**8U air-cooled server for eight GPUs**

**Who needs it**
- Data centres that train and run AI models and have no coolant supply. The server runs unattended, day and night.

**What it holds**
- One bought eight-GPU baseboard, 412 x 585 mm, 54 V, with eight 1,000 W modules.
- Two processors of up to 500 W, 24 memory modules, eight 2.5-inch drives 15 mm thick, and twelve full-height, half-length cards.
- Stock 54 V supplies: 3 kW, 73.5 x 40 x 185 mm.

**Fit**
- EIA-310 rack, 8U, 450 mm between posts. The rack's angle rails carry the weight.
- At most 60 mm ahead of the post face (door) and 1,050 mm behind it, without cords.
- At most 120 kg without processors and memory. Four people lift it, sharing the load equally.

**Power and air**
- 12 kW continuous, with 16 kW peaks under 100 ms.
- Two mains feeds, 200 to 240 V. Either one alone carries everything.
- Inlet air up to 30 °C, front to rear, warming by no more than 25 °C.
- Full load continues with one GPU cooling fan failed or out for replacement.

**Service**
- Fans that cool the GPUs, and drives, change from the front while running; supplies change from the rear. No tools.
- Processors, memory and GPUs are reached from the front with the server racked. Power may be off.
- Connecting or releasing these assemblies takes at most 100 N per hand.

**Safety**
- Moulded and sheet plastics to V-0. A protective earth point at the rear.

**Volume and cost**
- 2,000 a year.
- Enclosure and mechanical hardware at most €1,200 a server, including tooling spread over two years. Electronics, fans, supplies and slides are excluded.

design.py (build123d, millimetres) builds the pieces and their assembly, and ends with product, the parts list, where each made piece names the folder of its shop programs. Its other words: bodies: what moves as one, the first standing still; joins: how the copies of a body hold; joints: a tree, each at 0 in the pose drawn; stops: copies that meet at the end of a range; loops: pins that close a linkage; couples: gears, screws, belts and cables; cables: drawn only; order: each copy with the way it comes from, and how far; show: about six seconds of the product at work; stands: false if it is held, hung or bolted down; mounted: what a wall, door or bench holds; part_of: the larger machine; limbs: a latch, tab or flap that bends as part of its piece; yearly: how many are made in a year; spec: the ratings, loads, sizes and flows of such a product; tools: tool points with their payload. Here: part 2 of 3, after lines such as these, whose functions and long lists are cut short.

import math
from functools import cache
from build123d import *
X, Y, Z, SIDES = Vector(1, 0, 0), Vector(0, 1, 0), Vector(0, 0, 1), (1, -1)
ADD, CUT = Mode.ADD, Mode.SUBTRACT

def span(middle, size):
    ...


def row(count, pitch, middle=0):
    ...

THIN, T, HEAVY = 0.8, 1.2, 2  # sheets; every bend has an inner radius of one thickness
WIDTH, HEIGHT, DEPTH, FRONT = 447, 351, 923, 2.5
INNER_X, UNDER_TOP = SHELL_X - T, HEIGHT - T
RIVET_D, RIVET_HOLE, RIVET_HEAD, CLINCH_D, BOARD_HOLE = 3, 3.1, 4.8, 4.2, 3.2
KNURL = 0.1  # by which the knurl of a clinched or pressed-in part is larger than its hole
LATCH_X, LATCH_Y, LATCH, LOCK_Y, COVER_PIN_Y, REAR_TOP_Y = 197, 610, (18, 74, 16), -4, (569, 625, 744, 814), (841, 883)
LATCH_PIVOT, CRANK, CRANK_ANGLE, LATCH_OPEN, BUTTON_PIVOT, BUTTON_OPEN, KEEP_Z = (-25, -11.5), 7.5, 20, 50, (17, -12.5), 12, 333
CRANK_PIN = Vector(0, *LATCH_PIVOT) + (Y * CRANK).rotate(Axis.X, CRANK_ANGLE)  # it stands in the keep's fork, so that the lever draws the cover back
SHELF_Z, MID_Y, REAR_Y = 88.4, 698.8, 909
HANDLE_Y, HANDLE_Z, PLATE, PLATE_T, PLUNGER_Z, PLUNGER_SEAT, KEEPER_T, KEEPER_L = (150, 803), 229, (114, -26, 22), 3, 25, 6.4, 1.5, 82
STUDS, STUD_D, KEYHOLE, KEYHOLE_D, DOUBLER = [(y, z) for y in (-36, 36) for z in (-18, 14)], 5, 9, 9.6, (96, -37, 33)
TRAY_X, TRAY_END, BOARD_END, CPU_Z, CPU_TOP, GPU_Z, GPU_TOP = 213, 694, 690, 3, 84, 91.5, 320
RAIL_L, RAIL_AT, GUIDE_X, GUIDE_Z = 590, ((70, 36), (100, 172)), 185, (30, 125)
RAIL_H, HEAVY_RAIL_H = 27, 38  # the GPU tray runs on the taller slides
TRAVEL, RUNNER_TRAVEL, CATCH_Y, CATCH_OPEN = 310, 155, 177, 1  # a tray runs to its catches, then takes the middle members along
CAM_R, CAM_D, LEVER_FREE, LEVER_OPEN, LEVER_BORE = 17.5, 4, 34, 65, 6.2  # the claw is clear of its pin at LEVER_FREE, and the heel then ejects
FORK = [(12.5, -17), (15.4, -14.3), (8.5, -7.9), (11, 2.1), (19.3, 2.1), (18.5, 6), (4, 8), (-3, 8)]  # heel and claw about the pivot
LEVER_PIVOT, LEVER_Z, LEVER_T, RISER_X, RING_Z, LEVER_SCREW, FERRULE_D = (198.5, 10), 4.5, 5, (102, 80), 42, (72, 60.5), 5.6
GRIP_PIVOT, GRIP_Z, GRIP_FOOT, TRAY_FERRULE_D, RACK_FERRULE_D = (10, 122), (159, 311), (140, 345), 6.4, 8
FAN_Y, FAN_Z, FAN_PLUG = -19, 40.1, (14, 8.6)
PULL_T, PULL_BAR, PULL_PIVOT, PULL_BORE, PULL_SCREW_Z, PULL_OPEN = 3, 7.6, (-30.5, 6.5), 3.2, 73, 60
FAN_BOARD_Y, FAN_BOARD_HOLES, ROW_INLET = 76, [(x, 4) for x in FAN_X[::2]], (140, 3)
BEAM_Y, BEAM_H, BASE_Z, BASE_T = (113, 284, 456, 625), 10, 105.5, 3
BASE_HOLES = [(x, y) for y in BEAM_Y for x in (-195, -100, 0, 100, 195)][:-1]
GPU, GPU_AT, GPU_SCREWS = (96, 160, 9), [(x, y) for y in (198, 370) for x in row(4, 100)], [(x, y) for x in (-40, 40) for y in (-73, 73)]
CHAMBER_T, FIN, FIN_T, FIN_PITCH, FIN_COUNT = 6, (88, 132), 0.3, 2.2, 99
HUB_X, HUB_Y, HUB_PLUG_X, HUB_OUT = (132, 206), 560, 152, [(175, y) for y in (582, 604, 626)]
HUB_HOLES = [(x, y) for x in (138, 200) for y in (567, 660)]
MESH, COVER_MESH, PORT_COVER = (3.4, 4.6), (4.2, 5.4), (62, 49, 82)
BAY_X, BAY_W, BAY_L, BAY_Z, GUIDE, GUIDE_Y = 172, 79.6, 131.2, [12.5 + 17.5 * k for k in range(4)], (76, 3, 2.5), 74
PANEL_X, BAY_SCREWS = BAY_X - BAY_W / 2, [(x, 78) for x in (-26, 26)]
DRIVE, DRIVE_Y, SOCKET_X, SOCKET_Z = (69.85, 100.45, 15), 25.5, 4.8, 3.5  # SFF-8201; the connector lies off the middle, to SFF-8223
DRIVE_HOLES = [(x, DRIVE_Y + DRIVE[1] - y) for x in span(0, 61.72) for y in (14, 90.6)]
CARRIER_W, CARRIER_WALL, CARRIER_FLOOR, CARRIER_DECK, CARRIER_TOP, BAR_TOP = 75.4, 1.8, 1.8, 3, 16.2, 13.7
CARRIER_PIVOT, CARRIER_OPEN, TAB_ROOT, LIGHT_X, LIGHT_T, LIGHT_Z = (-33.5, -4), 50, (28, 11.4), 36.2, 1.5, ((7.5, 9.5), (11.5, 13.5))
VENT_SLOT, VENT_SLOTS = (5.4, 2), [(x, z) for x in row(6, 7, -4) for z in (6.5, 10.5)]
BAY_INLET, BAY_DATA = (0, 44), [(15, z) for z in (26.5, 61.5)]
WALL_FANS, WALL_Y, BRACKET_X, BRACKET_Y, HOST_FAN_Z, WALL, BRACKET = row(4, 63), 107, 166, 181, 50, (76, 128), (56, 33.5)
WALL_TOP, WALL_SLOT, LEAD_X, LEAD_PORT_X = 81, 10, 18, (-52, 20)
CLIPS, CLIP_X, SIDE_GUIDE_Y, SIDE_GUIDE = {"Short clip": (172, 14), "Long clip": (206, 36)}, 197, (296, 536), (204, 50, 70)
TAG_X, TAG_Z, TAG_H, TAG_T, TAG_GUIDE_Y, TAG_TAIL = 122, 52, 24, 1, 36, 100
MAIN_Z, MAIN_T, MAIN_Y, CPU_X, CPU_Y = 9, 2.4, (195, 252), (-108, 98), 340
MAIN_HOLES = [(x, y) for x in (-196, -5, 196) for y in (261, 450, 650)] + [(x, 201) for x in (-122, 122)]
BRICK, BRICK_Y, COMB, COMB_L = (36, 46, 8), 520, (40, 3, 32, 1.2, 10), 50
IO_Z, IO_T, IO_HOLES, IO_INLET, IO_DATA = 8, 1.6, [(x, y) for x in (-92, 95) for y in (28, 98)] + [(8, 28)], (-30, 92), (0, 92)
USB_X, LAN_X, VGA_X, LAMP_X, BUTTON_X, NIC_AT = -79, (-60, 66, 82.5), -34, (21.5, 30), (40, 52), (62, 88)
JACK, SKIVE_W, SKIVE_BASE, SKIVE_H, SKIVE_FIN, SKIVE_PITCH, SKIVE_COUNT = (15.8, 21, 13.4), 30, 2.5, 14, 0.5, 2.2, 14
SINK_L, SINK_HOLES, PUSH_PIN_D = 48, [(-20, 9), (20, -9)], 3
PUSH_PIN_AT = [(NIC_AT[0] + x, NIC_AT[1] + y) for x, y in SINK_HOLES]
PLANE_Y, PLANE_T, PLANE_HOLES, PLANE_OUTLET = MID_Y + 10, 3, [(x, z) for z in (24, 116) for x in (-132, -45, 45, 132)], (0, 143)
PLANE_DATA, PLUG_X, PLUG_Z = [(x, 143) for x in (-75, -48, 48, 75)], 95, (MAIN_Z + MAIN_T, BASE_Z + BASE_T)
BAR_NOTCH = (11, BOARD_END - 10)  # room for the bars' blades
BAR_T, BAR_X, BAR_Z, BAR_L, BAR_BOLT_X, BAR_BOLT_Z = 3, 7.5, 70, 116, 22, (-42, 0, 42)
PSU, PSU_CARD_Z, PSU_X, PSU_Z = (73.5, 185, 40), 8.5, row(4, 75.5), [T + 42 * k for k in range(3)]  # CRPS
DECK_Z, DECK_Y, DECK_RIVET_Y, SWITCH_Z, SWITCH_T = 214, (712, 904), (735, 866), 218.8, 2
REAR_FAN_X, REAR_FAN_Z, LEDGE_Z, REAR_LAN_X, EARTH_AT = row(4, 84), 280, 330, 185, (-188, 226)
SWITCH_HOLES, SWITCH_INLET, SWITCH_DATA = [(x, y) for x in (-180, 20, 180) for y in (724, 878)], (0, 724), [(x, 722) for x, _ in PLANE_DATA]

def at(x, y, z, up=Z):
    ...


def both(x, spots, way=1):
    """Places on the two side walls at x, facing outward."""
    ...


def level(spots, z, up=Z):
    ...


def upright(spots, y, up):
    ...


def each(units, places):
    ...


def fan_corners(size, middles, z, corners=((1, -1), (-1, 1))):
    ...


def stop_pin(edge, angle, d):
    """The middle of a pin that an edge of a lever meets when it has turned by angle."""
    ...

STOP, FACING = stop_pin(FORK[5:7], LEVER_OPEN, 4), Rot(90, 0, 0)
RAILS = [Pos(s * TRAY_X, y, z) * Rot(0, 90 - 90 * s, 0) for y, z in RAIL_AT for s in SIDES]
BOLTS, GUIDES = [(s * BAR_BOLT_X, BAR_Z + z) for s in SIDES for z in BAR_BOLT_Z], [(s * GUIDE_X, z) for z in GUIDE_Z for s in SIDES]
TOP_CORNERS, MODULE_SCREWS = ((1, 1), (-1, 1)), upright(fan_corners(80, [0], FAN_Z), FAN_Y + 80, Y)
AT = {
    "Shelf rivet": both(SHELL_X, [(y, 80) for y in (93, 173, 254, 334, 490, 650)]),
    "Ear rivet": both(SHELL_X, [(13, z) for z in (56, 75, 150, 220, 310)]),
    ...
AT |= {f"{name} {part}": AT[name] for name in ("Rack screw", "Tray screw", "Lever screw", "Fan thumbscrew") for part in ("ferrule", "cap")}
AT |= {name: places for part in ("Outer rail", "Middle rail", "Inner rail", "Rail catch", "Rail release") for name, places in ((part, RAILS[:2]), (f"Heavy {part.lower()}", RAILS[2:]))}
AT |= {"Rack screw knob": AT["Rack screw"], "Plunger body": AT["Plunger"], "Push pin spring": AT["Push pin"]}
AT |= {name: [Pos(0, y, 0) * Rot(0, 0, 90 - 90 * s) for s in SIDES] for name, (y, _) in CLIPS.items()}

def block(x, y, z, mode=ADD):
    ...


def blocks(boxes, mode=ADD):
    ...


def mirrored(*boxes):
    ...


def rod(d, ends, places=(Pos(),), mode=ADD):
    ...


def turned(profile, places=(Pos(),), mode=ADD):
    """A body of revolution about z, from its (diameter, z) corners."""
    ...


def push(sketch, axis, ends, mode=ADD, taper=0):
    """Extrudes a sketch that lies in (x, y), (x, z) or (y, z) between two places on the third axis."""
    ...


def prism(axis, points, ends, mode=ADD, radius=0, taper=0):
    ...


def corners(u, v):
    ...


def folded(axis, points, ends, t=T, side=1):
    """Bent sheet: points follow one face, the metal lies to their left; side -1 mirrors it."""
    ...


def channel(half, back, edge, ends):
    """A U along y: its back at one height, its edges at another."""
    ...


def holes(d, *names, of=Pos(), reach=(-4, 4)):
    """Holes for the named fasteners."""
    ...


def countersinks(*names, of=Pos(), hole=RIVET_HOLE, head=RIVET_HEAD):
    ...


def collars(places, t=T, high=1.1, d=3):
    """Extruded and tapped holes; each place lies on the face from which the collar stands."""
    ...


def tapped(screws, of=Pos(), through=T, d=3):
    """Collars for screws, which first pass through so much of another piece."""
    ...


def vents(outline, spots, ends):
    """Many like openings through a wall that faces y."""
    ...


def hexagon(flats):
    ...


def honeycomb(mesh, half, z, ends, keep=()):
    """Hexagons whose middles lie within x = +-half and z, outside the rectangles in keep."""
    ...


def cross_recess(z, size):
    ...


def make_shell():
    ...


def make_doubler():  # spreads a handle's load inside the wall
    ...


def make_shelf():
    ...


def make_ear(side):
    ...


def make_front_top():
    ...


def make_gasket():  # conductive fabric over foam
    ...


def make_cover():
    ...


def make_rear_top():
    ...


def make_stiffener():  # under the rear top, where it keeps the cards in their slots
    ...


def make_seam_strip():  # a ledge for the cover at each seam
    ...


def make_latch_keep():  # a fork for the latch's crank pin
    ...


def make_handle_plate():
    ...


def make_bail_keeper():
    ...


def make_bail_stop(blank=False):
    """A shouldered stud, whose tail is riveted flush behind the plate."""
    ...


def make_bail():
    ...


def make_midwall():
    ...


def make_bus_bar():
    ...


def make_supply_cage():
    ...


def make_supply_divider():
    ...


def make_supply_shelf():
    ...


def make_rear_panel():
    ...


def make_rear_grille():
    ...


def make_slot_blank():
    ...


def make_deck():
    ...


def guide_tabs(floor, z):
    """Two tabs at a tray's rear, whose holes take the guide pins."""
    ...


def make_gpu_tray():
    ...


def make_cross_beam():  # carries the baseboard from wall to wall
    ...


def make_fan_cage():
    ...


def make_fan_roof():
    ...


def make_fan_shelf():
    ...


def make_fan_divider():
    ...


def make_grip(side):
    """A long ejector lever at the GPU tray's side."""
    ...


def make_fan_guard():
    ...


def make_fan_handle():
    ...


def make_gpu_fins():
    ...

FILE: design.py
# ---- CPU tray
def make_cpu_tray():
    with BuildPart() as tray:
        channel(TRAY_X, CPU_Z, CPU_TOP, (0, TRAY_END - 2 * T))
        for s in SIDES:
            folded(Z, [(TRAY_X - T, 10), (TRAY_X - T, -3.4), (TRAY_X + 7.5, -3.4)], (14, CPU_TOP), side=s)
        blocks(mirrored(((TRAY_X - 5, TRAY_X), (0, 34), (CPU_Z, 14))), CUT)  # the levers' forks pass here
        blocks([(span(s * BAY_X, 30.4), span(BAY_L + 0.8, 2), (CPU_Z, CPU_Z + T)) for s in SIDES], CUT)  # seats of the backplanes
        blocks(mirrored(*(((TRAY_X - T, TRAY_X), span(y, length + 0.4), (CPU_TOP - 2 * T, CPU_TOP)) for y, length in CLIPS.values())), CUT)
        guide_tabs(CPU_Z, GUIDE_Z[0])
        countersinks("Bay rivet", "Floor rivet", "CPU rail rivet", "Side guide screw")
        holes(RIVET_HOLE, "Clip rivet")
        holes(4, "Lever rivet", "Lever stop")
        holes(CLINCH_D, "Motherboard standoff", "IO standoff")
    return tray.part


def make_clip(name):
    """Reaches over the wall's top, and keeps the drives' leads down beside the fan."""
    with BuildPart() as clip:
        folded(Y, [(TRAY_X + T, 67), (TRAY_X + T, CPU_TOP), (CLIP_X, CPU_TOP)], span(0, CLIPS[name][1]))
        countersinks("Clip rivet", of=AT[name][0])
    return clip.part


def make_side_guide():
    with BuildPart() as guide:
        x, low, high = SIDE_GUIDE
        folded(Y, [(x + T, low), (x + T, high - T), (TRAY_X - T, high - T), (TRAY_X - T, CPU_TOP - 1)], span(0, SIDE_GUIDE_Y[1] - SIDE_GUIDE_Y[0]))
        tapped(AT["Side guide screw"][:2], of=AT["Side guide"][0])
    return guide.part


def make_pull_tab():
    """A label card: its tail stops on the fan wall, and on its guide when it is drawn."""
    with BuildPart() as tab:
        half = TAG_H / 2
        edge = [(half - 4, -12), (half, -8), (half, TAG_TAIL), (half + 3, TAG_TAIL), (half + 3, WALL_Y - T - 0.1)]
        prism(X, [(y, TAG_Z + z) for z, y in symmetric(edge)], span(TAG_X, TAG_T))
    return tab.part


def make_trim():
    with BuildPart() as trim:
        block(span(0, 6), (0, 1), (15, CPU_TOP - 1))
    return trim.part


def make_front_panel():
    with BuildPart() as panel:
        floor, port = CPU_Z + T, IO_Z + IO_T
        folded(Z, [(-PANEL_X, 32), (-PANEL_X, 0), (PANEL_X, 0), (PANEL_X, TAG_GUIDE_Y), (TAG_X - 6, TAG_GUIDE_Y)], (14, CPU_TOP - 2 * T))
        block(span(TAG_X, TAG_T + 0.4), (0, TAG_GUIDE_Y), span(TAG_Z, TAG_H + 0.4), CUT)
        block(span(0, 254), (0, T), (floor + 2 * T, 14))
        folded(X, [(0, 10), (0, floor), (16, floor)], span(0, 110))
        folded(X, [(14, CPU_TOP), (0, CPU_TOP), (0, CPU_TOP - 10)], span(0, 254))
        ports = [(span(USB_X, 15), (port - 0.3, port + 16)), (span(VGA_X, 31.4), (port - 0.3, port + 12.8)), (span(0, 42), (PORT_COVER[1] + 3, 78))]
        ports += [((first - JACK[0] / 2 - 0.3, last + JACK[0] / 2 + 0.3), (port - 0.3, port + JACK[2] + 0.3)) for first, last in (LAN_X[:1] * 2, LAN_X[1:])]
        blocks([(x, (0, T), z) for x, z in ports], CUT)
        rod(4.4, (-1, 2), upright([(x, port + 4) for x in BUTTON_X], 0, Y), CUT)
        rod(3.1, (-1, 2), upright([(x, port + z) for x in LAMP_X for z in (2.5, 7.5)], 0, Y), CUT)
        countersinks("Front rivet")
        holes(RIVET_HOLE, "Floor rivet")
        tapped(AT["Port cover screw"])
        screws = [(s * LEVER_SCREW[0], LEVER_SCREW[1]) for s in SIDES]
        collars(upright(screws, T, Y))
        plain = [((-92, -14), (0, 31)), ((16, 95), (0, 29)), (span(0, PORT_COVER[0] + 4), (PORT_COVER[1] - 2, CPU_TOP)), (span(TAG_X, 9), span(TAG_Z, TAG_H + 8))]
        honeycomb(MESH, 121, (13, 78), (0, T), plain + [((s * 86, s * PANEL_X), (71, CPU_TOP)) for s in SIDES] + [(span(x, 13), span(z, 13)) for x, z in screws])
    return panel.part


def make_port_cover():
    with BuildPart() as cover:
        block(span(0, PORT_COVER[0]), (-T, 0), PORT_COVER[1:])
        countersinks("Port cover screw")
        honeycomb(COVER_MESH, 19, (55, 75), (-T, 0))
    return cover.part


def make_drive_cage():
    with BuildPart() as cage:
        half, (length, width, high) = BAY_W / 2, GUIDE
        channel(half, CPU_TOP, 6, (0, BAY_L - 2 * T))
        folded(X, [(BAY_L, 73.5), (BAY_L, CPU_TOP), (BAY_L - 10, CPU_TOP)], span(0, 68))
        blocks(mirrored(((half - T, half), (0, 33), (0, 11.5))) + [((-half, T - half), (2.6, 10), (z + 2.5, z + 13.5)) for z in BAY_Z], CUT)  # room for the ejector lever; seats of the carriers' claws
        a, b = span(GUIDE_Y, length)
        for s in SIDES:
            ramp = [(half, a), (half - high, a + high), (half - high, b - high), (half, b)]
            for z in BAY_Z:  # a bridge under each carrier
                block((s * half, s * (half - T)), (a, b), (z - width, z), CUT)
                prism(Z, [(s * x, y) for x, y in ramp + [(x - T, y) for x, y in ramp[::-1]]], (z - width, z))
            holes(RIVET_HOLE, "Bay rivet", "Front rivet", of=Pos(s * BAY_X, 0, 0))
        collars(upright(BAY_SCREWS, BAY_L - T, -Y))
        for d, y in ((14, 30), (4.4, 48), (4.4, 118)):
            rod(d, (-2, 1), [Pos(0, y, CPU_TOP)], CUT)
    return cage.part


def spoked_guards(fans, ends, slotted=()):
    """Rings and spokes before 60 mm fans, and their screw holes; a slotted guard is open from its hub upward."""
    with BuildSketch() as guard:
        with Locations([(x, HOST_FAN_Z) for x in fans]):
            for radius, mode in ((28, ADD), (18.8, CUT), (17.2, ADD), (WALL_SLOT / 2 + 1.6, CUT), (WALL_SLOT / 2, ADD)):
                Circle(radius, mode=mode)
            with PolarLocations(18, 8):
                Rectangle(24, 1.6, mode=CUT)
        for x in slotted:
            with Locations((x, HOST_FAN_Z + 20)):
                Rectangle(WALL_SLOT + 3.2, 40, mode=CUT)
                SlotCenterToCenter(40, WALL_SLOT, rotation=90)
    push(guard.sketch, Y, ends, CUT)
    rod(5.2, ends, upright(fan_corners(60, fans, HOST_FAN_Z, TOP_CORNERS), 0, Y), CUT)


def fan_box(depth, half):
    floor = CPU_Z + T
    folded(Z, [(-half, depth), (-half, -T), (half, -T), (half, depth)], (floor + 2 * T, WALL_TOP))
    folded(X, [(-T, 10), (-T, floor), (depth, floor)], span(0, 2 * half - 8))


def make_fan_wall():
    with BuildPart() as wall:
        fan_box(*WALL)
        folded(X, [(0, WALL_TOP - 4), (0, WALL_TOP + 2 * T), (-11, WALL_TOP + 2 * T)], span(0, 2 * WALL_FANS[-1] - WALL_SLOT - 7))
        spoked_guards(WALL_FANS, (-T, 0), WALL_FANS[::3])
        for x in LEAD_PORT_X:  # the front ports' leads pass under the fans
            prism(Y, corners(span(x, 26), (10.5, 20)), (-T, 0), CUT, radius=3)
        holes(RIVET_HOLE, "Floor rivet", of=Pos(0, WALL_Y, 0))
    return wall.part


def make_fan_bracket():
    with BuildPart() as bracket:
        depth, half = BRACKET
        fan_box(depth + T, half)
        spoked_guards([0], (-T, 0))
        prism(X, corners(span(depth / 2, 16), span(HOST_FAN_Z + 18, 10)), (-half, half), CUT, radius=4)  # for the fan's lead
        holes(RIVET_HOLE, "Floor rivet", of=AT["Fan bracket"][0])
    return bracket.part


def make_rear_guard():
    with BuildPart() as guard:
        prism(Y, corners(span(0, 64), (HOST_FAN_Z - 31, WALL_TOP + 1)), (0, T), radius=1.5)
        blocks(mirrored(((13, 21), (0, T), (WALL_TOP - 2, WALL_TOP + 1))), CUT)
        spoked_guards([0], (0, T))
    return guard.part

def make_lever_casting(side):
    with BuildPart() as lever:
        (px, py), (foot, head), (sx, sz), top = LEVER_PIVOT, RISER_X, LEVER_SCREW, RING_Z + LEVER_T
        ring = [(head + 1, 0.9), (62, 0.9), (56, -4), (18, -4), (9, -13), (9, -40), (18, -49), (66, -49), (75, -40), (75, -24), (head + 2, -15)]
        plan = [(px + u, py + v) for u, v in FORK] + [(138, 9), (foot + 26, -0.5), (foot, -0.5), *ring, (foot + 2, -15), (136, -7), (px + 6, -7)]
        prism(Z, plan, (LEVER_Z, top), radius=1.2, taper=1.5)
        prism(Y, [(240, LEVER_Z), (foot, LEVER_Z), (head, RING_Z), (0, RING_Z), (0, top), (head + 2.5, top), (foot + 2.5, LEVER_Z + LEVER_T), (240, LEVER_Z + LEVER_T)], (-60, 30), Mode.INTERSECT)
        prism(Z, corners((23, 64), (-37, -18)), (RING_Z, top), CUT, radius=6, taper=-3)
        prism(Z, corners(span(sx, 15), (-5.1, -0.3)), (top, sz + 7), radius=1.2, taper=1)
    return lever.part if side > 0 else mirror(lever.part, Plane.YZ)


def make_lever(side):
    with BuildPart() as lever:
        add(make_lever_casting(side))
        holes(LEVER_BORE, "Lever rivet", reach=(0, 8))
        holes(FERRULE_D, "Lever screw", reach=(-6, 1))
    return lever.part


# In plan, about the pivot of a carrier's lever: its claw, and the hinge block that stands out in front.
CLAW, CLAW_TOP = [(-1.5, 8.6), (-6.2, 9.2), (-6.2, 7.4), (-4.3, 7.4)], CARRIER_TOP - 3
KNUCKLE = [(-4.3, -4), (-2.3, -5.5), (2.5, -5.5), (8.5, -1)]
OVER_BAR = [(-25, CARRIER_TOP), (-22.5, BAR_TOP), (30, BAR_TOP), (30, CARRIER_TOP)]  # from the front: the step down from the hinge block
TAB_LOW, TAB_FLARE, TAB_BACK = 0.4, (24, 29), -5.2


def pivoted(points):
    return [(CARRIER_PIVOT[0] + u, CARRIER_PIVOT[1] + v) for u, v in points]


def make_carrier():
    with BuildPart() as carrier:
        half, end, post = CARRIER_W / 2, DRIVE_Y + DRIVE[1] - 2, stop_pin(CLAW[:2], -CARRIER_OPEN, 3) + CARRIER_PIVOT
        mouth, inner = half + 0.6, half - CARRIER_WALL  # the deck fills the bay's mouth, so that the claw stays in its seat
        block((-half, half), (0, end), (0, CARRIER_FLOOR))
        prism(Z, symmetric([(mouth, -3), (mouth, 12), (half, 16), (half, DRIVE_Y - 3)]) + pivoted(KNUCKLE) + [(-22, -1), (20, -1), (24, -5), (mouth, -5)], (0, CARRIER_DECK))
        block(span(0, 48), (DRIVE_Y + 18, end - 20), (0, CARRIER_FLOOR), CUT)
        prism(Z, corners((-half, -inner), (16, end)), (CARRIER_FLOOR, LIGHT_Z[1][1]), taper=0.6)
        prism(Z, corners((inner, half), (-3, end)), (CARRIER_FLOOR, LIGHT_Z[0][0]), taper=0.6)
        fillet([e for e in carrier.edges().filter_by(Axis.Y) if abs(abs(e.center().X) - inner) < 0.01 and e.length > 50], CARRIER_WALL / 2)
        prism(Z, [(33.4, -5), (mouth, -5), (mouth, -2.5), (35, -2.5), (35, 2), (33.4, 2)], (CARRIER_DECK, CARRIER_TOP), taper=0.6)  # the lamp block
        blocks([(span(LIGHT_X, LIGHT_T), (-5, -2.5), z) for z in LIGHT_Z], CUT)
        rod(3, (CARRIER_DECK, CARRIER_DECK + 3), [Pos(post)])
        rod(3, (0, CARRIER_DECK), level([CARRIER_PIVOT], 0), CUT)
        block(span(TAB_ROOT[0], 3), span(TAB_ROOT[1] + 3.5, 5), (0, CARRIER_DECK), CUT)
        turned([(0, 0), (5.6, 0), (3.2, 1.2), (3.2, CARRIER_FLOOR), (0, CARRIER_FLOOR)], level(DRIVE_HOLES, 0), CUT)
    return carrier.part


def make_light_guide():  # leads the light of the backplane's lamp to the lamp block
    with BuildPart() as guide:
        (low, a), (b, high) = LIGHT_Z
        prism(X, [(-5, low), (BAY_L - 2, low), (BAY_L - 2, high), (-5, high), (-5, b), (-2.4, b), (-2.4, a), (-5, a)], span(LIGHT_X, LIGHT_T))
    return guide.part


def make_carrier_lever():
    with BuildPart() as lever:
        px, low = CARRIER_PIVOT[0], CARRIER_DECK + 0.2
        prism(Z, pivoted(CLAW + KNUCKLE) + [(22, -5), (22, -2.4), *pivoted([(5, 1.6), (3.2, 2.8)])], (CARRIER_TOP, low), taper=0.6)
        block((px - 9, px - 4), (0, 8), (CLAW_TOP, CARRIER_TOP), CUT)
        prism(Y, OVER_BAR, (-10, 0), CUT)
        turned([(0, low), (3.4, low), (3.15, CARRIER_TOP), (0, CARRIER_TOP)], level([CARRIER_PIVOT], 0), CUT)
        vents(corners(span(0, VENT_SLOT[0]), span(0, VENT_SLOT[1])), VENT_SLOTS, (-5, -2.4))
    return lever.part


def under_tab(mode=CUT):
    """The room under a release tab: over the carrier's deck, and below the flare of its head."""
    low = CARRIER_DECK + 0.2
    return (prism(X, [(TAB_BACK - 0.6, TAB_LOW), (TAB_BACK, low), (50, low), (50, TAB_LOW)], (0, 60), mode),
            prism(Y, [(0, TAB_LOW), (0, low), (TAB_FLARE[0], low), (TAB_FLARE[1], TAB_LOW)], (-40, 0), mode))


def make_carrier_tab():
    with BuildPart() as tab:
        x, y = TAB_ROOT
        head = [(x - 0.7, TAB_BACK), (20.8, TAB_BACK), (20.8, -6.4), (22, -10), (23.4, -10), (24.6, -7.2), (30, -7.4), (32, -8.6), (33.4, -8.6), (33.4, -6.2), (x + 0.7, -5.6)]
        prism(Z, [(x + 0.7, y), (x + 1.7, y + 0.8), (x + 1.7, y + 6.5), (x - 1.7, y + 6.5), (x - 1.7, y + 0.8), (x - 0.7, y), *head], (TAB_LOW, CARRIER_TOP), taper=0.6)
        under_tab()
        prism(Y, [(0, BAR_TOP), (TAB_FLARE[0] - 2, BAR_TOP), (TAB_FLARE[1] - 2, CARRIER_TOP), (0, CARRIER_TOP)], (-12, 0), CUT)
        block(span(x, 3.04), span(y + 3.5, 5.04), (TAB_LOW, CARRIER_DECK + 0.2))
    return tab.part


def make_chip_sink():
    with BuildPart() as sink:
        fins = row(SKIVE_COUNT, SKIVE_PITCH)
        block(span(0, SINK_L), span(0, SKIVE_W), (0, SKIVE_BASE))
        rod(PUSH_PIN_D, (0, SKIVE_BASE), level(SINK_HOLES, 0), CUT)
        blocks([(span(x, SKIVE_FIN), span(0, SKIVE_W), (SKIVE_BASE, SKIVE_BASE + SKIVE_H)) for x in fins])
    return sink.part


def make_comb_sink():
    with BuildPart() as sink:
        width, base, height, fin, count = COMB
        block(span(0, width), span(0, COMB_L), (0, base))
        blocks([(span(x, fin), span(0, COMB_L), (base, base + height)) for x in row(count, (width - fin) / (count - 1))])
    return sink.part


# ---- bare boards
def bare_board(outline, t, screws, windows=()):
    with BuildPart() as board:
        prism(Z, outline, (0, t), radius=0.5)
        for x, y in windows:
            prism(Z, corners(x, y), (0, t), CUT, radius=2)
        rod(BOARD_HOLE, (0, t), level(screws, 0), CUT)
    return board.part


def symmetric(half):
    return half + [(-x, y) for x, y in half[::-1]]


def make_motherboard():
    return bare_board(symmetric([(128, MAIN_Y[0]), (128, MAIN_Y[1]), (206, MAIN_Y[1]), (206, BOARD_END)]), MAIN_T, MAIN_HOLES)


def make_io_board():
    with BuildPart() as board:
        add(bare_board(corners((-100, 100), (1.6, 105)), IO_T, IO_HOLES))
        rod(PUSH_PIN_D, (0, IO_T), level(PUSH_PIN_AT, 0), CUT)
    return board.part


def make_backplane():
    return bare_board(symmetric([(15, CPU_Z), (15, CPU_Z + T + 0.2), (38.5, CPU_Z + T + 0.2), (38.5, 83)]), 1.6, BAY_SCREWS, [((-22, 0), span(z, 8)) for _, z in BAY_DATA])


def make_fan_board():
    return bare_board(corners((-200, 200), (-10, 15)), 1.6, FAN_BOARD_HOLES)


def make_fan_hub():
    return bare_board(corners(HUB_X, (HUB_Y, BOARD_END)), BASE_T, HUB_HOLES)


def make_switch_board():
    return bare_board(corners((-214, 214), (DECK_Y[0] + 2, REAR_Y - 3)), SWITCH_T, SWITCH_HOLES)


def make_midplane():
    with BuildPart() as board:
        add(bare_board(symmetric([(168, 4.5), (168, 130), (92, 130), (92, 152)]), PLANE_T, PLANE_HOLES, [((s * 55, s * 150), (63, 82)) for s in SIDES]))
        rod(4.3, (0, PLANE_T), level(BOLTS, 0), CUT)
    return board.part


# ---- bought parts
@cache
def make_rivet(grip):
    with BuildPart() as rivet:
        turned([(0, 0), (RIVET_HEAD, 0), (RIVET_D, (RIVET_D - RIVET_HEAD) / 2), (RIVET_D, -grip), (4.6, -grip), (4.2, -grip - 0.7), (0, -grip - 0.7)])
    return rivet.part


@cache
def make_pivot(d, shoulder, tail, sheet, high=1):
    """A shoulder rivet that stands on a sheet and is set behind it."""
    with BuildPart() as rivet:
        turned([(0, shoulder + high), (d + 3, shoulder + high), (d + 3, shoulder), (d, shoulder), (d, 0), (tail, 0), (tail, -sheet), (tail + 1.4, -sheet), (tail + 1.4, -sheet - 0.4), (0, -sheet - 0.4)])
    return rivet.part


@cache
def make_pin(d, length, bore=0):
    with BuildPart() as pin:
        turned([(bore, 0), (d, 0), (d, length), (bore, length)])
    return pin.part


@cache
def make_clinched(d, length, bore=0):
    with BuildPart() as pin:
        turned([(bore, 0), (d + KNURL, 0), (d + KNURL, T), (d, T), (d, length), (bore, length)])
    return pin.part


def make_standoff(length):
    return make_clinched(CLINCH_D, length, 3)


@cache
def make_screw(d, length, head, high):
    with BuildPart() as screw:
        turned([(0, -length), (d, -length), (d, 0), (head, 0), (head, high / 2), (0.65 * head, high), (0, high)])
        cross_recess(high, d)
    return screw.part


@cache
def make_nut(d, flats, high):
    with BuildPart() as nut:
        prism(Z, hexagon(flats), (0, high))
        rod(d, (0, high), mode=CUT)
    return nut.part


@cache
def make_turned(*profile):
    with BuildPart() as piece:
        turned(profile)
    return piece.part


def make_flat_screw(head, length, sunk=0):
    """A countersunk M3 screw."""
    with BuildPart() as screw:
        turned([(0, -sunk), (head, -sunk), (3, (3 - head) / 2 - sunk), (3, -length), (0, -length)])
        cross_recess(-sunk, head / 2)
    return screw.part


def make_cam_screw(length):
    """A low-head M5 screw whose plain end is the pin for an ejector lever's fork."""
    with BuildPart() as screw:
        turned([(0, -length), (CAM_D - 1, -length), (CAM_D, 0.5 - length), (CAM_D, -2.3), (5, -2.3), (5, 0), (9, 0), (9, 1), (8, 1.5), (0, 1.5)])
        cross_recess(1.5, 4)
    return screw.part


def make_push_pin():
    """From the board's top: the barb, the shank, and the spring between the head and the sink."""
    with BuildPart() as pin:
        turned([(0, -IO_T - 2.5), (2, -IO_T - 2.5), (4, -IO_T), (2.8, -IO_T), (2.8, 14), (6, 14), (6, 16), (0, 16)])
    with BuildPart() as spring:
        turned(corners((4, 5.2), (2 + SKIVE_BASE, 14)))
    return pin.part, spring.part


def make_thumbscrew(d, length, seat, panel, high, knob, skirt, knurl=KNURL):
    """Ferrule, screw and fluted cap of a captive thumbscrew on a panel at z = 0."""
    body = seat + 1.6
    with BuildPart() as ferrule:
        turned([(d + 0.3, -panel), (seat + knurl, -panel), (seat + knurl, 0), (body, 0), (body, high), (d + 0.3, high)])
    with BuildPart() as screw:
        turned([(0, -length), (d, -length), (d, high), (body + 0.4, high), (body + 0.4, high + 3), (body - 1, high + 3.6), (0, high + 3.6)])
        cross_recess(high + 3.6, 4)
    with BuildPart() as cap:
        turned([(body + 0.4, high - skirt), (knob, high - skirt), (knob, high + 2.2), (knob - 1.6, high + 3), (body + 0.4, high + 3)])
        rod(1.2, (high - skirt, high + 3), PolarLocations(knob / 2 + 0.25, 10).locations, CUT)
    return ferrule.part, screw.part, cap.part


def make_fan(size, depth, plug=False, barrel=False, groove=False):
    """Along y from its inlet face."""
    with BuildPart() as fan:
        prism(Y, corners(span(0, size), span(0, size)), (0, depth), radius=3)
        axis, hub = [at(0, 0, 0, Y)], 0.56 * size
        if barrel:
            block(span(0, size), (8, depth - 8), span(0, size), CUT)
            rod(size - 0.2, (8, depth - 8), axis)
        if groove:  # its lead lies in the frame's top
            block(span(LEAD_X, 6), (depth / 3, depth), (size / 2 - 4, size / 2), CUT)
        rod(size - 3, (0, depth), axis, CUT)
        rod(4.3, (0, depth), upright(fan_corners(size, [0], 0, [(i, k) for i in SIDES for k in SIDES]), 0, Y), CUT)
        rod(hub, (3, depth), axis)
        blocks([(span(0, size - 1), (depth - 3, depth), span(0, 2)), (span(0, 2), (depth - 3, depth), span(0, size - 1))])
        with Locations([Rot(0, k * 72, 0) * Pos((hub + size - 9) / 4, 14, 0) * Rot(-50, 0, 0) for k in range(5)]):
            Box((size - hub) / 2 - 2, 0.27 * size, 1.2)
        if plug:
            x, z = FAN_PLUG[0], FAN_PLUG[1] - FAN_Z
            block(span(x, 12), (depth, depth + 4), (-size / 2, z + 3))
            block(span(x, 10), (depth + 4, depth + 12), span(z, 4))
            chamfer(fan.faces().sort_by(Axis.Y)[-1].edges(), 1.2)
    return fan.part


def make_socket(size, mouth, lead):
    """A housing on z = 0 from y = 0 backward, with a funnelled mouth (width, depth, height) toward -y."""
    with BuildPart() as socket:
        block(span(0, size[0]), (0, size[1]), (0, size[2]))
        block(span(0, mouth[0]), (0, mouth[1]), span(size[2] / 2, mouth[2]), CUT)
        chamfer(socket.faces().sort_by(Axis.Y)[0].inner_wires()[0].edges(), lead)
    return socket.part


def make_plug(width):
    """A right-angle plug at a board's rear edge."""
    with BuildPart() as plug:
        block(span(0, width), (-20, 0), (0, 14))
        block(span(0, width - 2), (0, 9), (1, 13))
        chamfer(plug.faces().sort_by(Axis.Y)[-1].edges(), 1)
    return plug.part


def make_bar_clip():
    with BuildPart() as clip:
        block(span(0, 12), (-24, 0), (0, 18))
        prism(Z, symmetric([(BAR_T / 2, -10), (BAR_T / 2, -2.5), (4, 0)]), (0, 18), CUT)
    return clip.part


def make_slide(high):
    """Chassis member, middle member and tray member, and the sprung catch with its release pad; the balls are left out."""
    gap, hook = INNER_X - TRAY_X, TRAVEL + 6

    def member(half, length):
        """half: its corners, as x and the depth under the slide's top edge."""
        prism(Y, [(x, s * (high / 2 - depth)) for s in SIDES for x, depth in half[::s]], (0, length))

    with BuildPart() as outer:
        member([(gap, 0), (0.6, 0), (0.6, 2.2), (1.6, 2.2), (1.6, 1.2), (6.1, 1.2), (6.1, 3.5), (gap - T, 3.5)], RAIL_L + 2)
        blocks([((6.1, gap - T), (0, 6), (4, 7)), ((2.2, gap - T), (RAIL_L, RAIL_L + 2), span(0, high - 2.4))])
        holes(RIVET_HOLE, "Runner rivet", of=RAILS[0])
    with BuildPart() as middle:
        member([(6, 1.3), (1.7, 1.3), (1.7, 3.9), (2.6, 3.9), (2.6, 2.5), (5, 2.5)], RAIL_L)
        blocks([((6, 6.8), (RUNNER_TRAVEL + 6, RUNNER_TRAVEL + 12), (4, 7)), ((3.4, 5), (0, 6), (-2, 2.5))])  # its own stop, and the catch's
    with BuildPart() as inner:
        member([(0, 4.1), (2.7, 4.1), (2.7, 2.6), (4.9, 2.6), (4.9, 5.5), (T, 5.5)], RAIL_L)
        turned([(0, T), (6, T), (6, 2.1), (3, 2.1), (3, 3), (5, 3), (5, 3.3), (0, 3.3)], [at(0, CATCH_Y, 0, X)])
        block((T, 3), span(hook - 10, 4), (-5, -3))
        holes(RIVET_HOLE, "CPU rail rivet", of=RAILS[0])
    with BuildPart() as catch:  # a see-saw: pressing the pad lifts the hook over the middle member's lug
        prism(X, [(56, -3), (hook, -3), (hook, 3.5), (hook - 10, 3), (56, 3)], (2.15, 2.95))
        prism(X, [(hook, 0.5), (hook + 3, 0.5), (hook + 12, 3), (hook + 12, 3.5), (hook, 3.5)], (2.15, 4.8))
        rod(3.1, (0, 4), [at(0, CATCH_Y, 0, X)], CUT)
    with BuildPart() as release:
        prism(X, corners((34, 56), span(0, 11)), (T + 0.1, 3.3), radius=1)
    return outer.part, middle.part, inner.part, catch.part, release.part


def make_latch():
    """Tub, lever, sprung button and quarter-turn lock of the cover's latch, with the cover's face at z = 0."""
    width, length, deep = LATCH
    room, wide, end, (py, pz) = width / 2 - 1, span(0, width - 2.4), length / 2, LATCH_PIVOT
    pivot, rocker, lock = [at(0, py, pz, X)], [at(0, *BUTTON_PIVOT, X)], [Pos(0, LOCK_Y, 0)]
    with BuildPart() as tub:
        blocks([(span(0, width), (-end, end), (-deep, 0)), (span(0, 38), span(0, length + 22), (-2 * T, -T))])
        blocks([((-room, room), (-end - 2, end - 1), (1 - deep, 0)), ((-room, room), (-end, -10), (-deep, 0)), ((0, width), span(LOCK_Y + 2, 9), (-5.2, -3.3))], CUT)
        block((-room, room), (8, 11), (-deep, -2.5))  # the shut lever lies on this
        rod(3, (5.3, room), both(0, [LATCH_PIVOT]))
        rod(2, (-room, room), rocker)
        holes(RIVET_HOLE, "Latch rivet", of=Pos(LATCH_X, LATCH_Y, HEIGHT))
    with BuildPart() as lever:
        prism(X, [(1.2 - end, 0), (1.2 - end, -2.5), (13, -2.5), (13, -4.6), (16, -4.6), (17.8, -2.9), (17.8, -2.65), (16, -2.65), (16, 0)], wide)  # its tongue lies under the button
        blocks(mirrored(((5.3, wide[1]), (py - 4, py + 11), (pz - 3, -2.5))))
        rod(3.1, wide, pivot, CUT)
        rod(3, wide, [at(*CRANK_PIN, X)])
        turned([(0, 0), (8.2, 0), (8.2, -1.5), (5.1, -1.5), (5.1, -2.5), (0, -2.5)], lock, CUT)
    with BuildPart() as button:
        prism(X, [(17, 0), (33, 0), (33, -2.5), (22, -2.5), (22, -10.5), (27, -11.5), (27, -12.9), (17, 1 - deep), (13.5, 1 - deep), (14.5, -10.5), (19, -7), (19, -2.5), (16.3, -2.5), (16.3, -1)], wide)
        rod(2.1, wide, rocker, CUT)
    with BuildPart() as screw:  # its bolt stands in a window of the tub
        turned([(0, 0), (8, 0), (8, -1.5), (5, -1.5), (5, -2.6), (7, -2.6), (7, -5), (0, -5)])
        block((0, width / 2), span(0, 3), (-5, -3.5))
        cross_recess(0, 4)
    return tub.part, lever.part, button.part, screw.part


def make_supply():
    """Case, latch and handle, from the rear face."""
    width, length, high = PSU
    with BuildPart() as case:
        blocks([(span(0, width), (-length, 0), (0, high)), (span(0, 56), (-length - 11, -length), span(PSU_CARD_Z, 1.6))])
        blocks([((width / 2 - 3.4, width / 2), (-50, 0), span(high / 2, 10)), (span(18, 21), (-20, 0), span(high / 2, 29))], CUT)  # the latch's recess; IEC 60320 C20
        blocks([(span(18 + x, 2), (-20, -2 - 3 * bool(z)), span(high / 2 + z, 6)) for x, z in ((4, 0), (-4, 6.5), (-4, -6.5))])
        rod(34, (-3, 0), [at(-17, 0, high / 2, Y)], CUT)
        rod(18, (-3, -1), [at(-17, 0, high / 2, Y)])
    with BuildPart() as latch:
        side = width / 2
        prism(Z, [(side - 0.8, -50), (side, -50), (side, -13), (side + 1.4, -7.6), (side, -7.6), (side, 14), (side - 0.8, 14)], span(high / 2, 8))
    with BuildPart() as handle:
        prism(X, [(0, 3), (22, 3), (22, high - 3), (0, high - 3), (0, high - 7), (18, high - 7), (18, 7), (0, 7)], (1, 6))
    return case.part, latch.part, handle.part

def make_baseboard():
    with BuildPart() as board:
        prism(Z, [(-206, 105), (206, 105), (206, HUB_Y - 3), (HUB_X[0] - 3, HUB_Y - 3), (HUB_X[0] - 3, BOARD_END), (-206, BOARD_END)], (0, BASE_T))
        block(span(0, 2 * BAR_NOTCH[0]), (BAR_NOTCH[1], BOARD_END), (0, BASE_T), CUT)
        rod(BOARD_HOLE, (0, BASE_T), level(BASE_HOLES, 0), CUT)
        rod(3.5, (0, BASE_T), each(level(GPU_AT, 0), level(GPU_SCREWS, 0)), CUT)
        blocks(mirrored(((20, 90), (490, 560), (BASE_T, 9)), *((span(x, 2), (490, 560), (9, 45)) for x in row(9, 8.5, 55))))  # link switches under their sinks
    return board.part


def make_gpu_plate(high, pipes=0):
    with BuildPart() as plate:
        block(span(0, GPU[0]), span(0, GPU[1]), (0, high))
        rod(3.9, (0, high), level(GPU_SCREWS, 0), CUT)
        if pipes:
            blocks(mirrored(*(((FIN[0] / 2, GPU[0] / 2), span(y, 10), (high, high + 218)) for y in row(pipes // 2, 14.5))))
    return plate.part


def make_block(width, length, high):
    with BuildPart() as body:
        block(span(0, width), span(0, length), (0, high))
    return body.part


def make_slot(width, length, high, slot, latches=0):
    with BuildPart() as body:
        block(span(0, width), span(0, length), (0, high))
        block(span(0, slot[0]), span(0, slot[1]), (high - slot[2], high), CUT)
        if latches:
            blocks([(span(0, 5), (s * slot[1] / 2, s * length / 2), (high, latches)) for s in SIDES])
    return body.part


def make_cpu_socket():
    """The bolster plate with the socket in it, and the dust cap."""
    studs, nuts = level(corners(span(0, 86), span(0, 86)), 0), level(corners(span(0, 84), span(0, 128)), 0)
    with BuildPart() as socket:
        prism(Z, corners(span(0, 98), span(0, 142)), (0, 3), radius=4)
        blocks([(span(0, 80), span(0, 106), (3, 5))] + mirrored(((46.5, 49), span(0, 116), (3, 5))))
        for s in SIDES:  # a stiffener across each end
            prism(Z, [(x, s * y) for x, y in symmetric([(34, 70), (34, 61), (13, 61), (8, 57)])], (3, 7))
            rod(4, (4, 7), [Pos(0, s * 63, 0)], CUT)
        turned([(3, 3), (9, 3), (9, 5), (6, 5), (6, 8), (3, 8)], nuts)
        turned([(0, 3), (7, 3), (7, 11), (4, 12), (4, 20), (2.5, 22), (0, 22)], studs)
    with BuildPart() as cap:
        prism(Z, symmetric([(36, -56), (48, -47), (48, 47), (36, 56)]), (0, 3), radius=4)
        rod(8, (0, 3), studs, CUT)
        blocks(mirrored(((24, 26), span(0, 92), (3, 5)), ((19, 24), (44, 46), (3, 5)), ((19, 24), (-46, -44), (3, 5))))
        for s in SIDES:  # the finger grips
            prism(X, symmetric([(36, 3), (36, 7), (22, 9), (12, 18)]), (s * 33, s * 35))
    return socket.part, cap.part


def make_jack():  # IEC 60603-7
    with BuildPart() as jack:
        block(span(0, JACK[0]), (0, JACK[1]), (0, JACK[2]))
        body, nose = 2.4 + 6.2, 2.4 + 8.6  # the room behind the catch
        blocks([(span(0, 11.9), (0, body), (1.6, 8.4)), (span(0, 6.3), (0, nose), (1.6, 10)), (span(0, 4.06), (0, nose), (10, 11.6)), (span(0, 6.3), (2.4, nose), (10, 11.6))], CUT)
    return jack.part


def make_usb_socket():
    with BuildPart() as socket:
        block(span(0, 14.4), (0, 17), (0, 15.6))
        blocks([(span(0, 12.5), (0, 9), span(z, 5.1)) for z in (3.5, 12)], CUT)
        blocks([(span(0, 11), (0.5, 9), span(z + 1, 1.8)) for z in (3.5, 12)])
    return socket.part


def make_vga_socket():
    with BuildPart() as socket:
        block(span(0, 30.8), (0, 14), (0, 12.5))
        prism(Y, symmetric([(7, 2.3), (8.2, 10.2)]), (-5, 0), radius=2)
        rod(4.8, (0, 4.5), upright([(s * 12.5, 6.25) for s in SIDES], 0, -Y))
        rod(2.8, (0, 4.5), upright([(s * 12.5, 6.25) for s in SIDES], 0, -Y), CUT)
    return socket.part


def make_indicator(width, high, d, spots, proud):
    """A key or lamp that looks through the front panel."""
    with BuildPart() as body:
        block(span(0, width), (2.5, 9), (0, high))
        rod(d, (-proud, 2.5), upright([(0, z) for z in spots], 0, Y))
    return body.part


def make_drive():
    with BuildPart() as drive:
        end = DRIVE_Y + DRIVE[1]
        block(span(0, DRIVE[0]), (DRIVE_Y, end), (0, DRIVE[2]))
        block(span(SOCKET_X, 46), (end - 5, end), (0, 7), CUT)
        block(span(SOCKET_X, 37), (end - 5, end), span(SOCKET_Z, 1.2))
        rod(3, (0, 4), level(DRIVE_HOLES, 0), CUT)
    return drive.part


if __name__ == "__main__":
    rivet, board_screw, fan_screw = make_rivet(2 * T), make_screw(3, 6, 5.6, 2.4), make_screw(5, 8, 7, 1.6)
    rack_screw, tray_screw = make_thumbscrew(5, 10, RACK_FERRULE_D, HEAVY, 21, 13, 10), make_thumbscrew(4, 4, TRAY_FERRULE_D, HEAVY, 23, 12, 11)
    fan_thumbscrew, lever_screw = make_thumbscrew(3, 5.2, FERRULE_D, PULL_T, 5, 11.5, 3, KNURL / 2), make_thumbscrew(3, 7.6, FERRULE_D, 5, 8, 12, 5)
    flat_screw, push_pin = make_flat_screw(RIVET_HEAD, 4), make_push_pin()
    slide, heavy_slide, latch, supply, cpu_socket, jack = make_slide(RAIL_H), make_slide(HEAVY_RAIL_H), make_latch(), make_supply(), make_cpu_socket(), make_jack()

    def placed(name, piece):
        return [place * piece for place in AT[name]]

    assembly = Compound(children=[
        make_shell(),  # Shell-1
        *placed("Doubler", make_doubler()),  # Doubler
        make_shelf(),  # Shelf-1
        make_ear(1),  # Right ear-1
        make_ear(-1),  # Left ear-1
        make_front_top(),  # Front top-1
        *placed("Gasket", make_gasket()),  # Gasket
        make_latch_keep(),  # Latch keep-1
        *placed("Shelf rivet", rivet),  # Shelf rivet
        *placed("Ear rivet", make_rivet(T + HEAVY)),  # Ear rivet
        *placed("Top rivet", rivet),  # Top rivet
        *placed("Keep screw", flat_screw),  # Keep screw
        *placed("Cam screw", make_cam_screw(8.8)),  # Cam screw
        *placed("Grip screw", make_cam_screw(4)),  # Grip screw
        *placed("Rack screw", rack_screw[0]),  # Rack screw ferrule
        *placed("Rack screw", rack_screw[1]),  # Rack screw
        *placed("Rack screw", rack_screw[2]),  # Rack screw knob
        make_cover(),  # Cover-1
        make_rear_top(),  # Rear top-1
        *placed("Seam strip", make_seam_strip()),  # Seam strip
        *placed("Seam rivet", rivet),  # Seam rivet
        *placed("Stiffener", make_stiffener()),  # Stiffener
        *placed("Stiffener rivet", rivet),  # Stiffener rivet
        *placed("Rear top screw", flat_screw),  # Rear top screw
        *placed("Latch rivet", rivet),  # Latch rivet
        *placed("Cover pin", make_clinched(4, 4)),  # Cover pin
        Pos(LATCH_X, LATCH_Y, HEIGHT) * latch[0],  # Latch tub-1
        Pos(LATCH_X, LATCH_Y, HEIGHT) * latch[1],  # Latch lever-1
        Pos(LATCH_X, LATCH_Y, HEIGHT) * latch[2],  # Latch button-1
        Pos(LATCH_X, LATCH_Y + LOCK_Y, HEIGHT) * latch[3],  # Latch lock-1
        *placed("Handle plate", make_handle_plate()),  # Handle plate
        *placed("Bail keeper", make_bail_keeper()),  # Bail keeper
        *placed("Bail", make_bail()),  # Bail
        *placed("Bail stop", make_bail_stop()),  # Bail stop
        *placed("Keeper rivet", make_rivet(PLATE_T + KEEPER_T)),  # Keeper rivet
        *placed("Handle stud", make_turned((0, 0), (STUD_D + KNURL, 0), (STUD_D + KNURL, PLATE_T), (STUD_D, PLATE_T), (STUD_D, 6.4), (9, 6.4), (9, 7.9), (0, 7.9))),  # Handle stud
        *placed("Plunger", make_turned((4.1, -PLATE_T), (PLUNGER_SEAT + KNURL, -PLATE_T), (PLUNGER_SEAT + KNURL, 0), (9, 0), (9, 10), (6.1, 10), (6.1, 0.5), (4.1, 0.5))),  # Plunger body
        *placed("Plunger", make_turned((0, -6.2), (4, -6.2), (4, 0.5), (6, 0.5), (6, 10), (11, 10), (11, 13), (9.5, 14), (0, 14))),  # Plunger
        make_midwall(),  # Midwall-1
        *placed("Midwall rivet", rivet),  # Midwall rivet
        *placed("Guide pin", make_turned((0, -8), (5, -8), (5, 0), (8, 0), (8, 26), (3, 33), (0, 33))),  # Guide pin
        *placed("Guide pin nut", make_nut(5, 8, 4.7)),  # Guide pin nut
        *placed("Card fan", make_fan(80, 56)),  # Card fan
        *placed("Card fan screw", fan_screw),  # Card fan screw
        *placed("Midplane standoff", make_standoff(7)),  # Midplane standoff
        Pos(0, PLANE_Y, 0) * FACING * make_midplane(),  # Midplane-1
        *placed("Midplane screw", make_screw(3, 8, 5.6, 2.4)),  # Midplane screw
        *placed("Bus bar", make_bus_bar()),  # Bus bar
        *placed("Bar washer", make_pin(9, 1, 4.3)),  # Bar washer
        *placed("Bar bolt", make_screw(4, 12, 8, 3.1)),  # Bar bolt
        *placed("Bar nut", make_nut(4, 7, 3.2)),  # Bar nut
        *placed("Signal receptacle", make_socket((58, 12, 18), (52.4, 5.4, 12.4), 1.5)),  # Signal receptacle
        Pos(HUB_PLUG_X, PLANE_Y - PLANE_T - 12, PLUG_Z[1] - 2) * make_socket((26, 12, 18), (20.4, 5.4, 12.4), 1.5),  # Hub receptacle-1
        *placed("Supply socket", make_socket((62, 14, 9), (57, 9, 1.8), 2)),  # Supply socket
        make_supply_cage(),  # Supply cage-1
        *placed("Supply divider", make_supply_divider()),  # Supply divider
        *placed("Supply shelf", make_supply_shelf()),  # Supply shelf
        *placed("Foot rivet", rivet),  # Foot rivet
        *placed("Supply", supply[0]),  # Supply
        *placed("Supply", supply[1]),  # Supply latch
        *placed("Supply", supply[2]),  # Supply handle
        make_deck(),  # Deck-1
        *placed("Deck rivet", rivet),  # Deck rivet
        *placed("Switch standoff", make_standoff(6)),  # Switch standoff
        Pos(0, 0, SWITCH_Z) * make_switch_board(),  # Switch board-1
        *placed("Switch board screw", board_screw),  # Switch board screw
        *placed("Card slot", make_slot(7.5, 89, 11, (1.8, 85, 7.6))),  # Card slot
        *placed("Switch chip", make_block(40, 40, 3)),  # Switch chip
        *placed("Bus converter", make_block(*BRICK)),  # Bus converter
        *placed("Comb sink", make_comb_sink()),  # Comb sink
        Pos(REAR_LAN_X, REAR_Y + T, SWITCH_Z + SWITCH_T) * Rot(0, 0, 180) * jack,  # Rear jack-1
        make_rear_panel(),  # Rear panel-1
        *placed("Rear grille", make_rear_grille()),  # Rear grille
        *placed("Rear rivet", rivet),  # Rear rivet
        *placed("Earth stud", make_clinched(5, 12)),  # Earth stud
        *placed("Earth washer", make_pin(10, 1, 5.3)),  # Earth washer
        *placed("Earth nut", make_nut(5, 8, 4.7)),  # Earth nut
        *placed("Slot blank", make_slot_blank()),  # Slot blank
        *placed("Blank screw", board_screw),  # Blank screw
        *placed("Outer rail", slide[0]),  # Outer rail
        *placed("Middle rail", slide[1]),  # Middle rail
        *placed("Inner rail", slide[2]),  # Inner rail
        *placed("Rail catch", slide[3]),  # Rail catch
        *placed("Rail release", slide[4]),  # Rail release
        *placed("Heavy outer rail", heavy_slide[0]),  # Heavy outer rail
        *placed("Heavy middle rail", heavy_slide[1]),  # Heavy middle rail
        *placed("Heavy inner rail", heavy_slide[2]),  # Heavy inner rail
        *placed("Heavy rail catch", heavy_slide[3]),  # Heavy rail catch
        *placed("Heavy rail release", heavy_slide[4]),  # Heavy rail release
        *placed("Runner rivet", rivet),  # Runner rivet
        make_gpu_tray(),  # GPU tray-1
        *placed("Cross beam", make_cross_beam()),  # Cross beam
        make_fan_cage(),  # Fan cage-1
        make_fan_roof(),  # Fan roof-1
        *placed("Fan shelf", make_fan_shelf()),  # Fan shelf
        *placed("Fan divider", make_fan_divider()),  # Fan divider
        make_grip(1),  # Right grip-1
        make_grip(-1),  # Left grip-1
        *placed("Row rivet", rivet),  # Row rivet
        *placed("Roof rivet", rivet),  # Roof rivet
        *placed("Grip rivet", make_pivot(6, 2.3, 4, T)),  # Grip rivet
        *placed("Grip stop", make_clinched(4, 3.4)),  # Grip stop
        *placed("Cage rivet", rivet),  # Cage rivet
        *placed("GPU rail rivet", rivet),  # GPU rail rivet
        *placed("Tray screw", tray_screw[0]),  # Tray screw ferrule
        *placed("Tray screw", tray_screw[1]),  # Tray screw
        *placed("Tray screw", tray_screw[2]),  # Tray screw cap
        *placed("Fan board standoff", make_standoff(4)),  # Fan board standoff
        *placed("Fan board", make_fan_board()),  # Fan board
        *placed("Fan board screw", make_screw(3, 5, 5.6, 2.4)),  # Fan board screw
        *placed("Fan socket", make_socket((15, 11, 8.4), (10.4, 7.4, 4.4), 1.7)),  # Fan socket
        *placed("Hub standoff", make_standoff(14)),  # Hub standoff
        Pos(0, 0, BASE_Z) * make_fan_hub(),  # Fan hub-1
        *placed("Hub screw", board_screw),  # Hub screw
        Pos(HUB_PLUG_X, BOARD_END, PLUG_Z[1]) * make_plug(22),  # Hub plug-1
        *placed("Baseboard standoff", make_standoff(4)),  # Baseboard standoff
        Pos(0, 0, BASE_Z) * make_baseboard(),  # Baseboard-1
        *placed("Baseboard screw", board_screw),  # Baseboard screw
        *placed("GPU module", make_gpu_plate(GPU[2])),  # GPU module
        *placed("Vapour chamber", make_gpu_plate(CHAMBER_T, 18)),  # Vapour chamber
        *placed("GPU fins", make_gpu_fins()),  # GPU fins
        *placed("GPU screw", make_screw(3.5, 18, 7, 6)),  # GPU screw
        *placed("Signal plug", make_plug(54)),  # Signal plug
        *placed("Bar clip", make_bar_clip()),  # Bar clip
        *placed("Fan guard", make_fan_guard()),  # Fan guard
        *placed("GPU fan", make_fan(80, 80, plug=True)),  # GPU fan
        *placed("GPU fan screw", make_screw(3, 83, 5.6, 2.4)),  # GPU fan screw
        *placed("Fan handle", make_fan_handle()),  # Fan handle
        *placed("Handle rivet", make_pivot(3, 3.2, 2, THIN, 0.8)),  # Handle rivet
        *placed("Fan thumbscrew", fan_thumbscrew[0]),  # Fan thumbscrew ferrule
        *placed("Fan thumbscrew", fan_thumbscrew[1]),  # Fan thumbscrew
        *placed("Fan thumbscrew", fan_thumbscrew[2]),  # Fan thumbscrew cap
        make_cpu_tray(),  # CPU tray-1
        *placed("Trim", make_trim()),  # Trim
        make_front_panel(),  # Front panel-1
        make_port_cover(),  # Port cover-1
        *placed("Drive cage", make_drive_cage()),  # Drive cage
        Pos(0, WALL_Y, 0) * make_fan_wall(),  # Fan wall-1
        *placed("Fan bracket", make_fan_bracket()),  # Fan bracket
        *placed("Rear guard", make_rear_guard()),  # Rear guard
        *placed("Rear guard screw", fan_screw),  # Rear guard screw
        *placed("Short clip", make_clip("Short clip")),  # Short clip
        *placed("Long clip", make_clip("Long clip")),  # Long clip
        *placed("Clip rivet", rivet),  # Clip rivet
        *placed("Side guide", make_side_guide()),  # Side guide
        *placed("Side guide screw", flat_screw),  # Side guide screw
        make_pull_tab(),  # Pull tab-1
        *placed("Bay rivet", rivet),  # Bay rivet
        *placed("Front rivet", rivet),  # Front rivet
        *placed("Floor rivet", rivet),  # Floor rivet
        *placed("Port cover screw", flat_screw),  # Port cover screw
        *placed("CPU rail rivet", rivet),  # CPU rail rivet
        *placed("Long fan", make_fan(60, WALL[0], groove=True)),  # Long fan
        *placed("Short fan", make_fan(60, BRACKET[0], barrel=True)),  # Short fan
        *placed("Host fan screw", fan_screw),  # Host fan screw
        make_lever(1),  # Right lever-1
        make_lever(-1),  # Left lever-1
        *placed("Lever rivet", make_pivot(6, LEVER_T + 0.4, 4, T)),  # Lever rivet
        *placed("Lever stop", make_clinched(4, 6)),  # Lever stop
        *placed("Lever screw", lever_screw[0]),  # Lever screw ferrule
        *placed("Lever screw", lever_screw[1]),  # Lever screw
        *placed("Lever screw", lever_screw[2]),  # Lever screw cap
        *placed("Motherboard standoff", make_standoff(6)),  # Motherboard standoff
        Pos(0, 0, MAIN_Z) * make_motherboard(),  # Motherboard-1
        *placed("Motherboard screw", board_screw),  # Motherboard screw
        *placed("Memory slot", make_slot(6.2, 142, 6, (1.4, 133.6, 3.5), latches=20)),  # Memory slot
        *placed("CPU socket", cpu_socket[0]),  # CPU socket
        *placed("Socket cap", cpu_socket[1]),  # Socket cap
        *placed("IO standoff", make_standoff(5)),  # IO standoff
        Pos(0, 0, IO_Z) * make_io_board(),  # IO board-1
        *placed("IO board screw", board_screw),  # IO board screw
        *placed("Network jack", jack),  # Network jack
        Pos(USB_X, 0, IO_Z + IO_T) * make_usb_socket(),  # USB socket-1
        Pos(VGA_X, 0, IO_Z + IO_T) * make_vga_socket(),  # VGA socket-1
        *placed("Button", make_indicator(7, 7.5, 4, [4], 1.5)),  # Button
        *placed("Status lamp", make_indicator(4.6, 10, 2.8, [2.5, 7.5], 0.3)),  # Status lamp
        Pos(*NIC_AT, IO_Z + IO_T) * make_block(22, 22, 2),  # Network chip-1
        Pos(*NIC_AT, IO_Z + IO_T + 2) * make_chip_sink(),  # Chip sink-1
        *placed("Push pin", push_pin[0]),  # Push pin
        *placed("Push pin", push_pin[1]),  # Push pin spring
        *placed("Backplane", make_backplane()),  # Backplane
        *placed("Backplane screw", make_screw(3, 4, 7, 8)),  # Backplane screw
        *placed("Drive socket", make_socket((42, 10, 5.4), (37.4, 5.2, 1.4), 1.3)),  # Drive socket
        *placed("Carrier", make_carrier()),  # Carrier
        *placed("Carrier lever", make_carrier_lever()),  # Carrier lever
        *placed("Carrier pin", make_turned((0, 0.6), (5, 0.6), (5, 0), (3, 0), (3, -16), (0, -16))),  # Carrier pin
        *placed("Release tab", make_carrier_tab()),  # Release tab
        *placed("Light guide", make_light_guide()),  # Light guide
        *placed("Drive", make_drive()),  # Drive
        *placed("Drive screw", make_flat_screw(5.4, 4.5, 0.1)),  # Drive screw
    ])
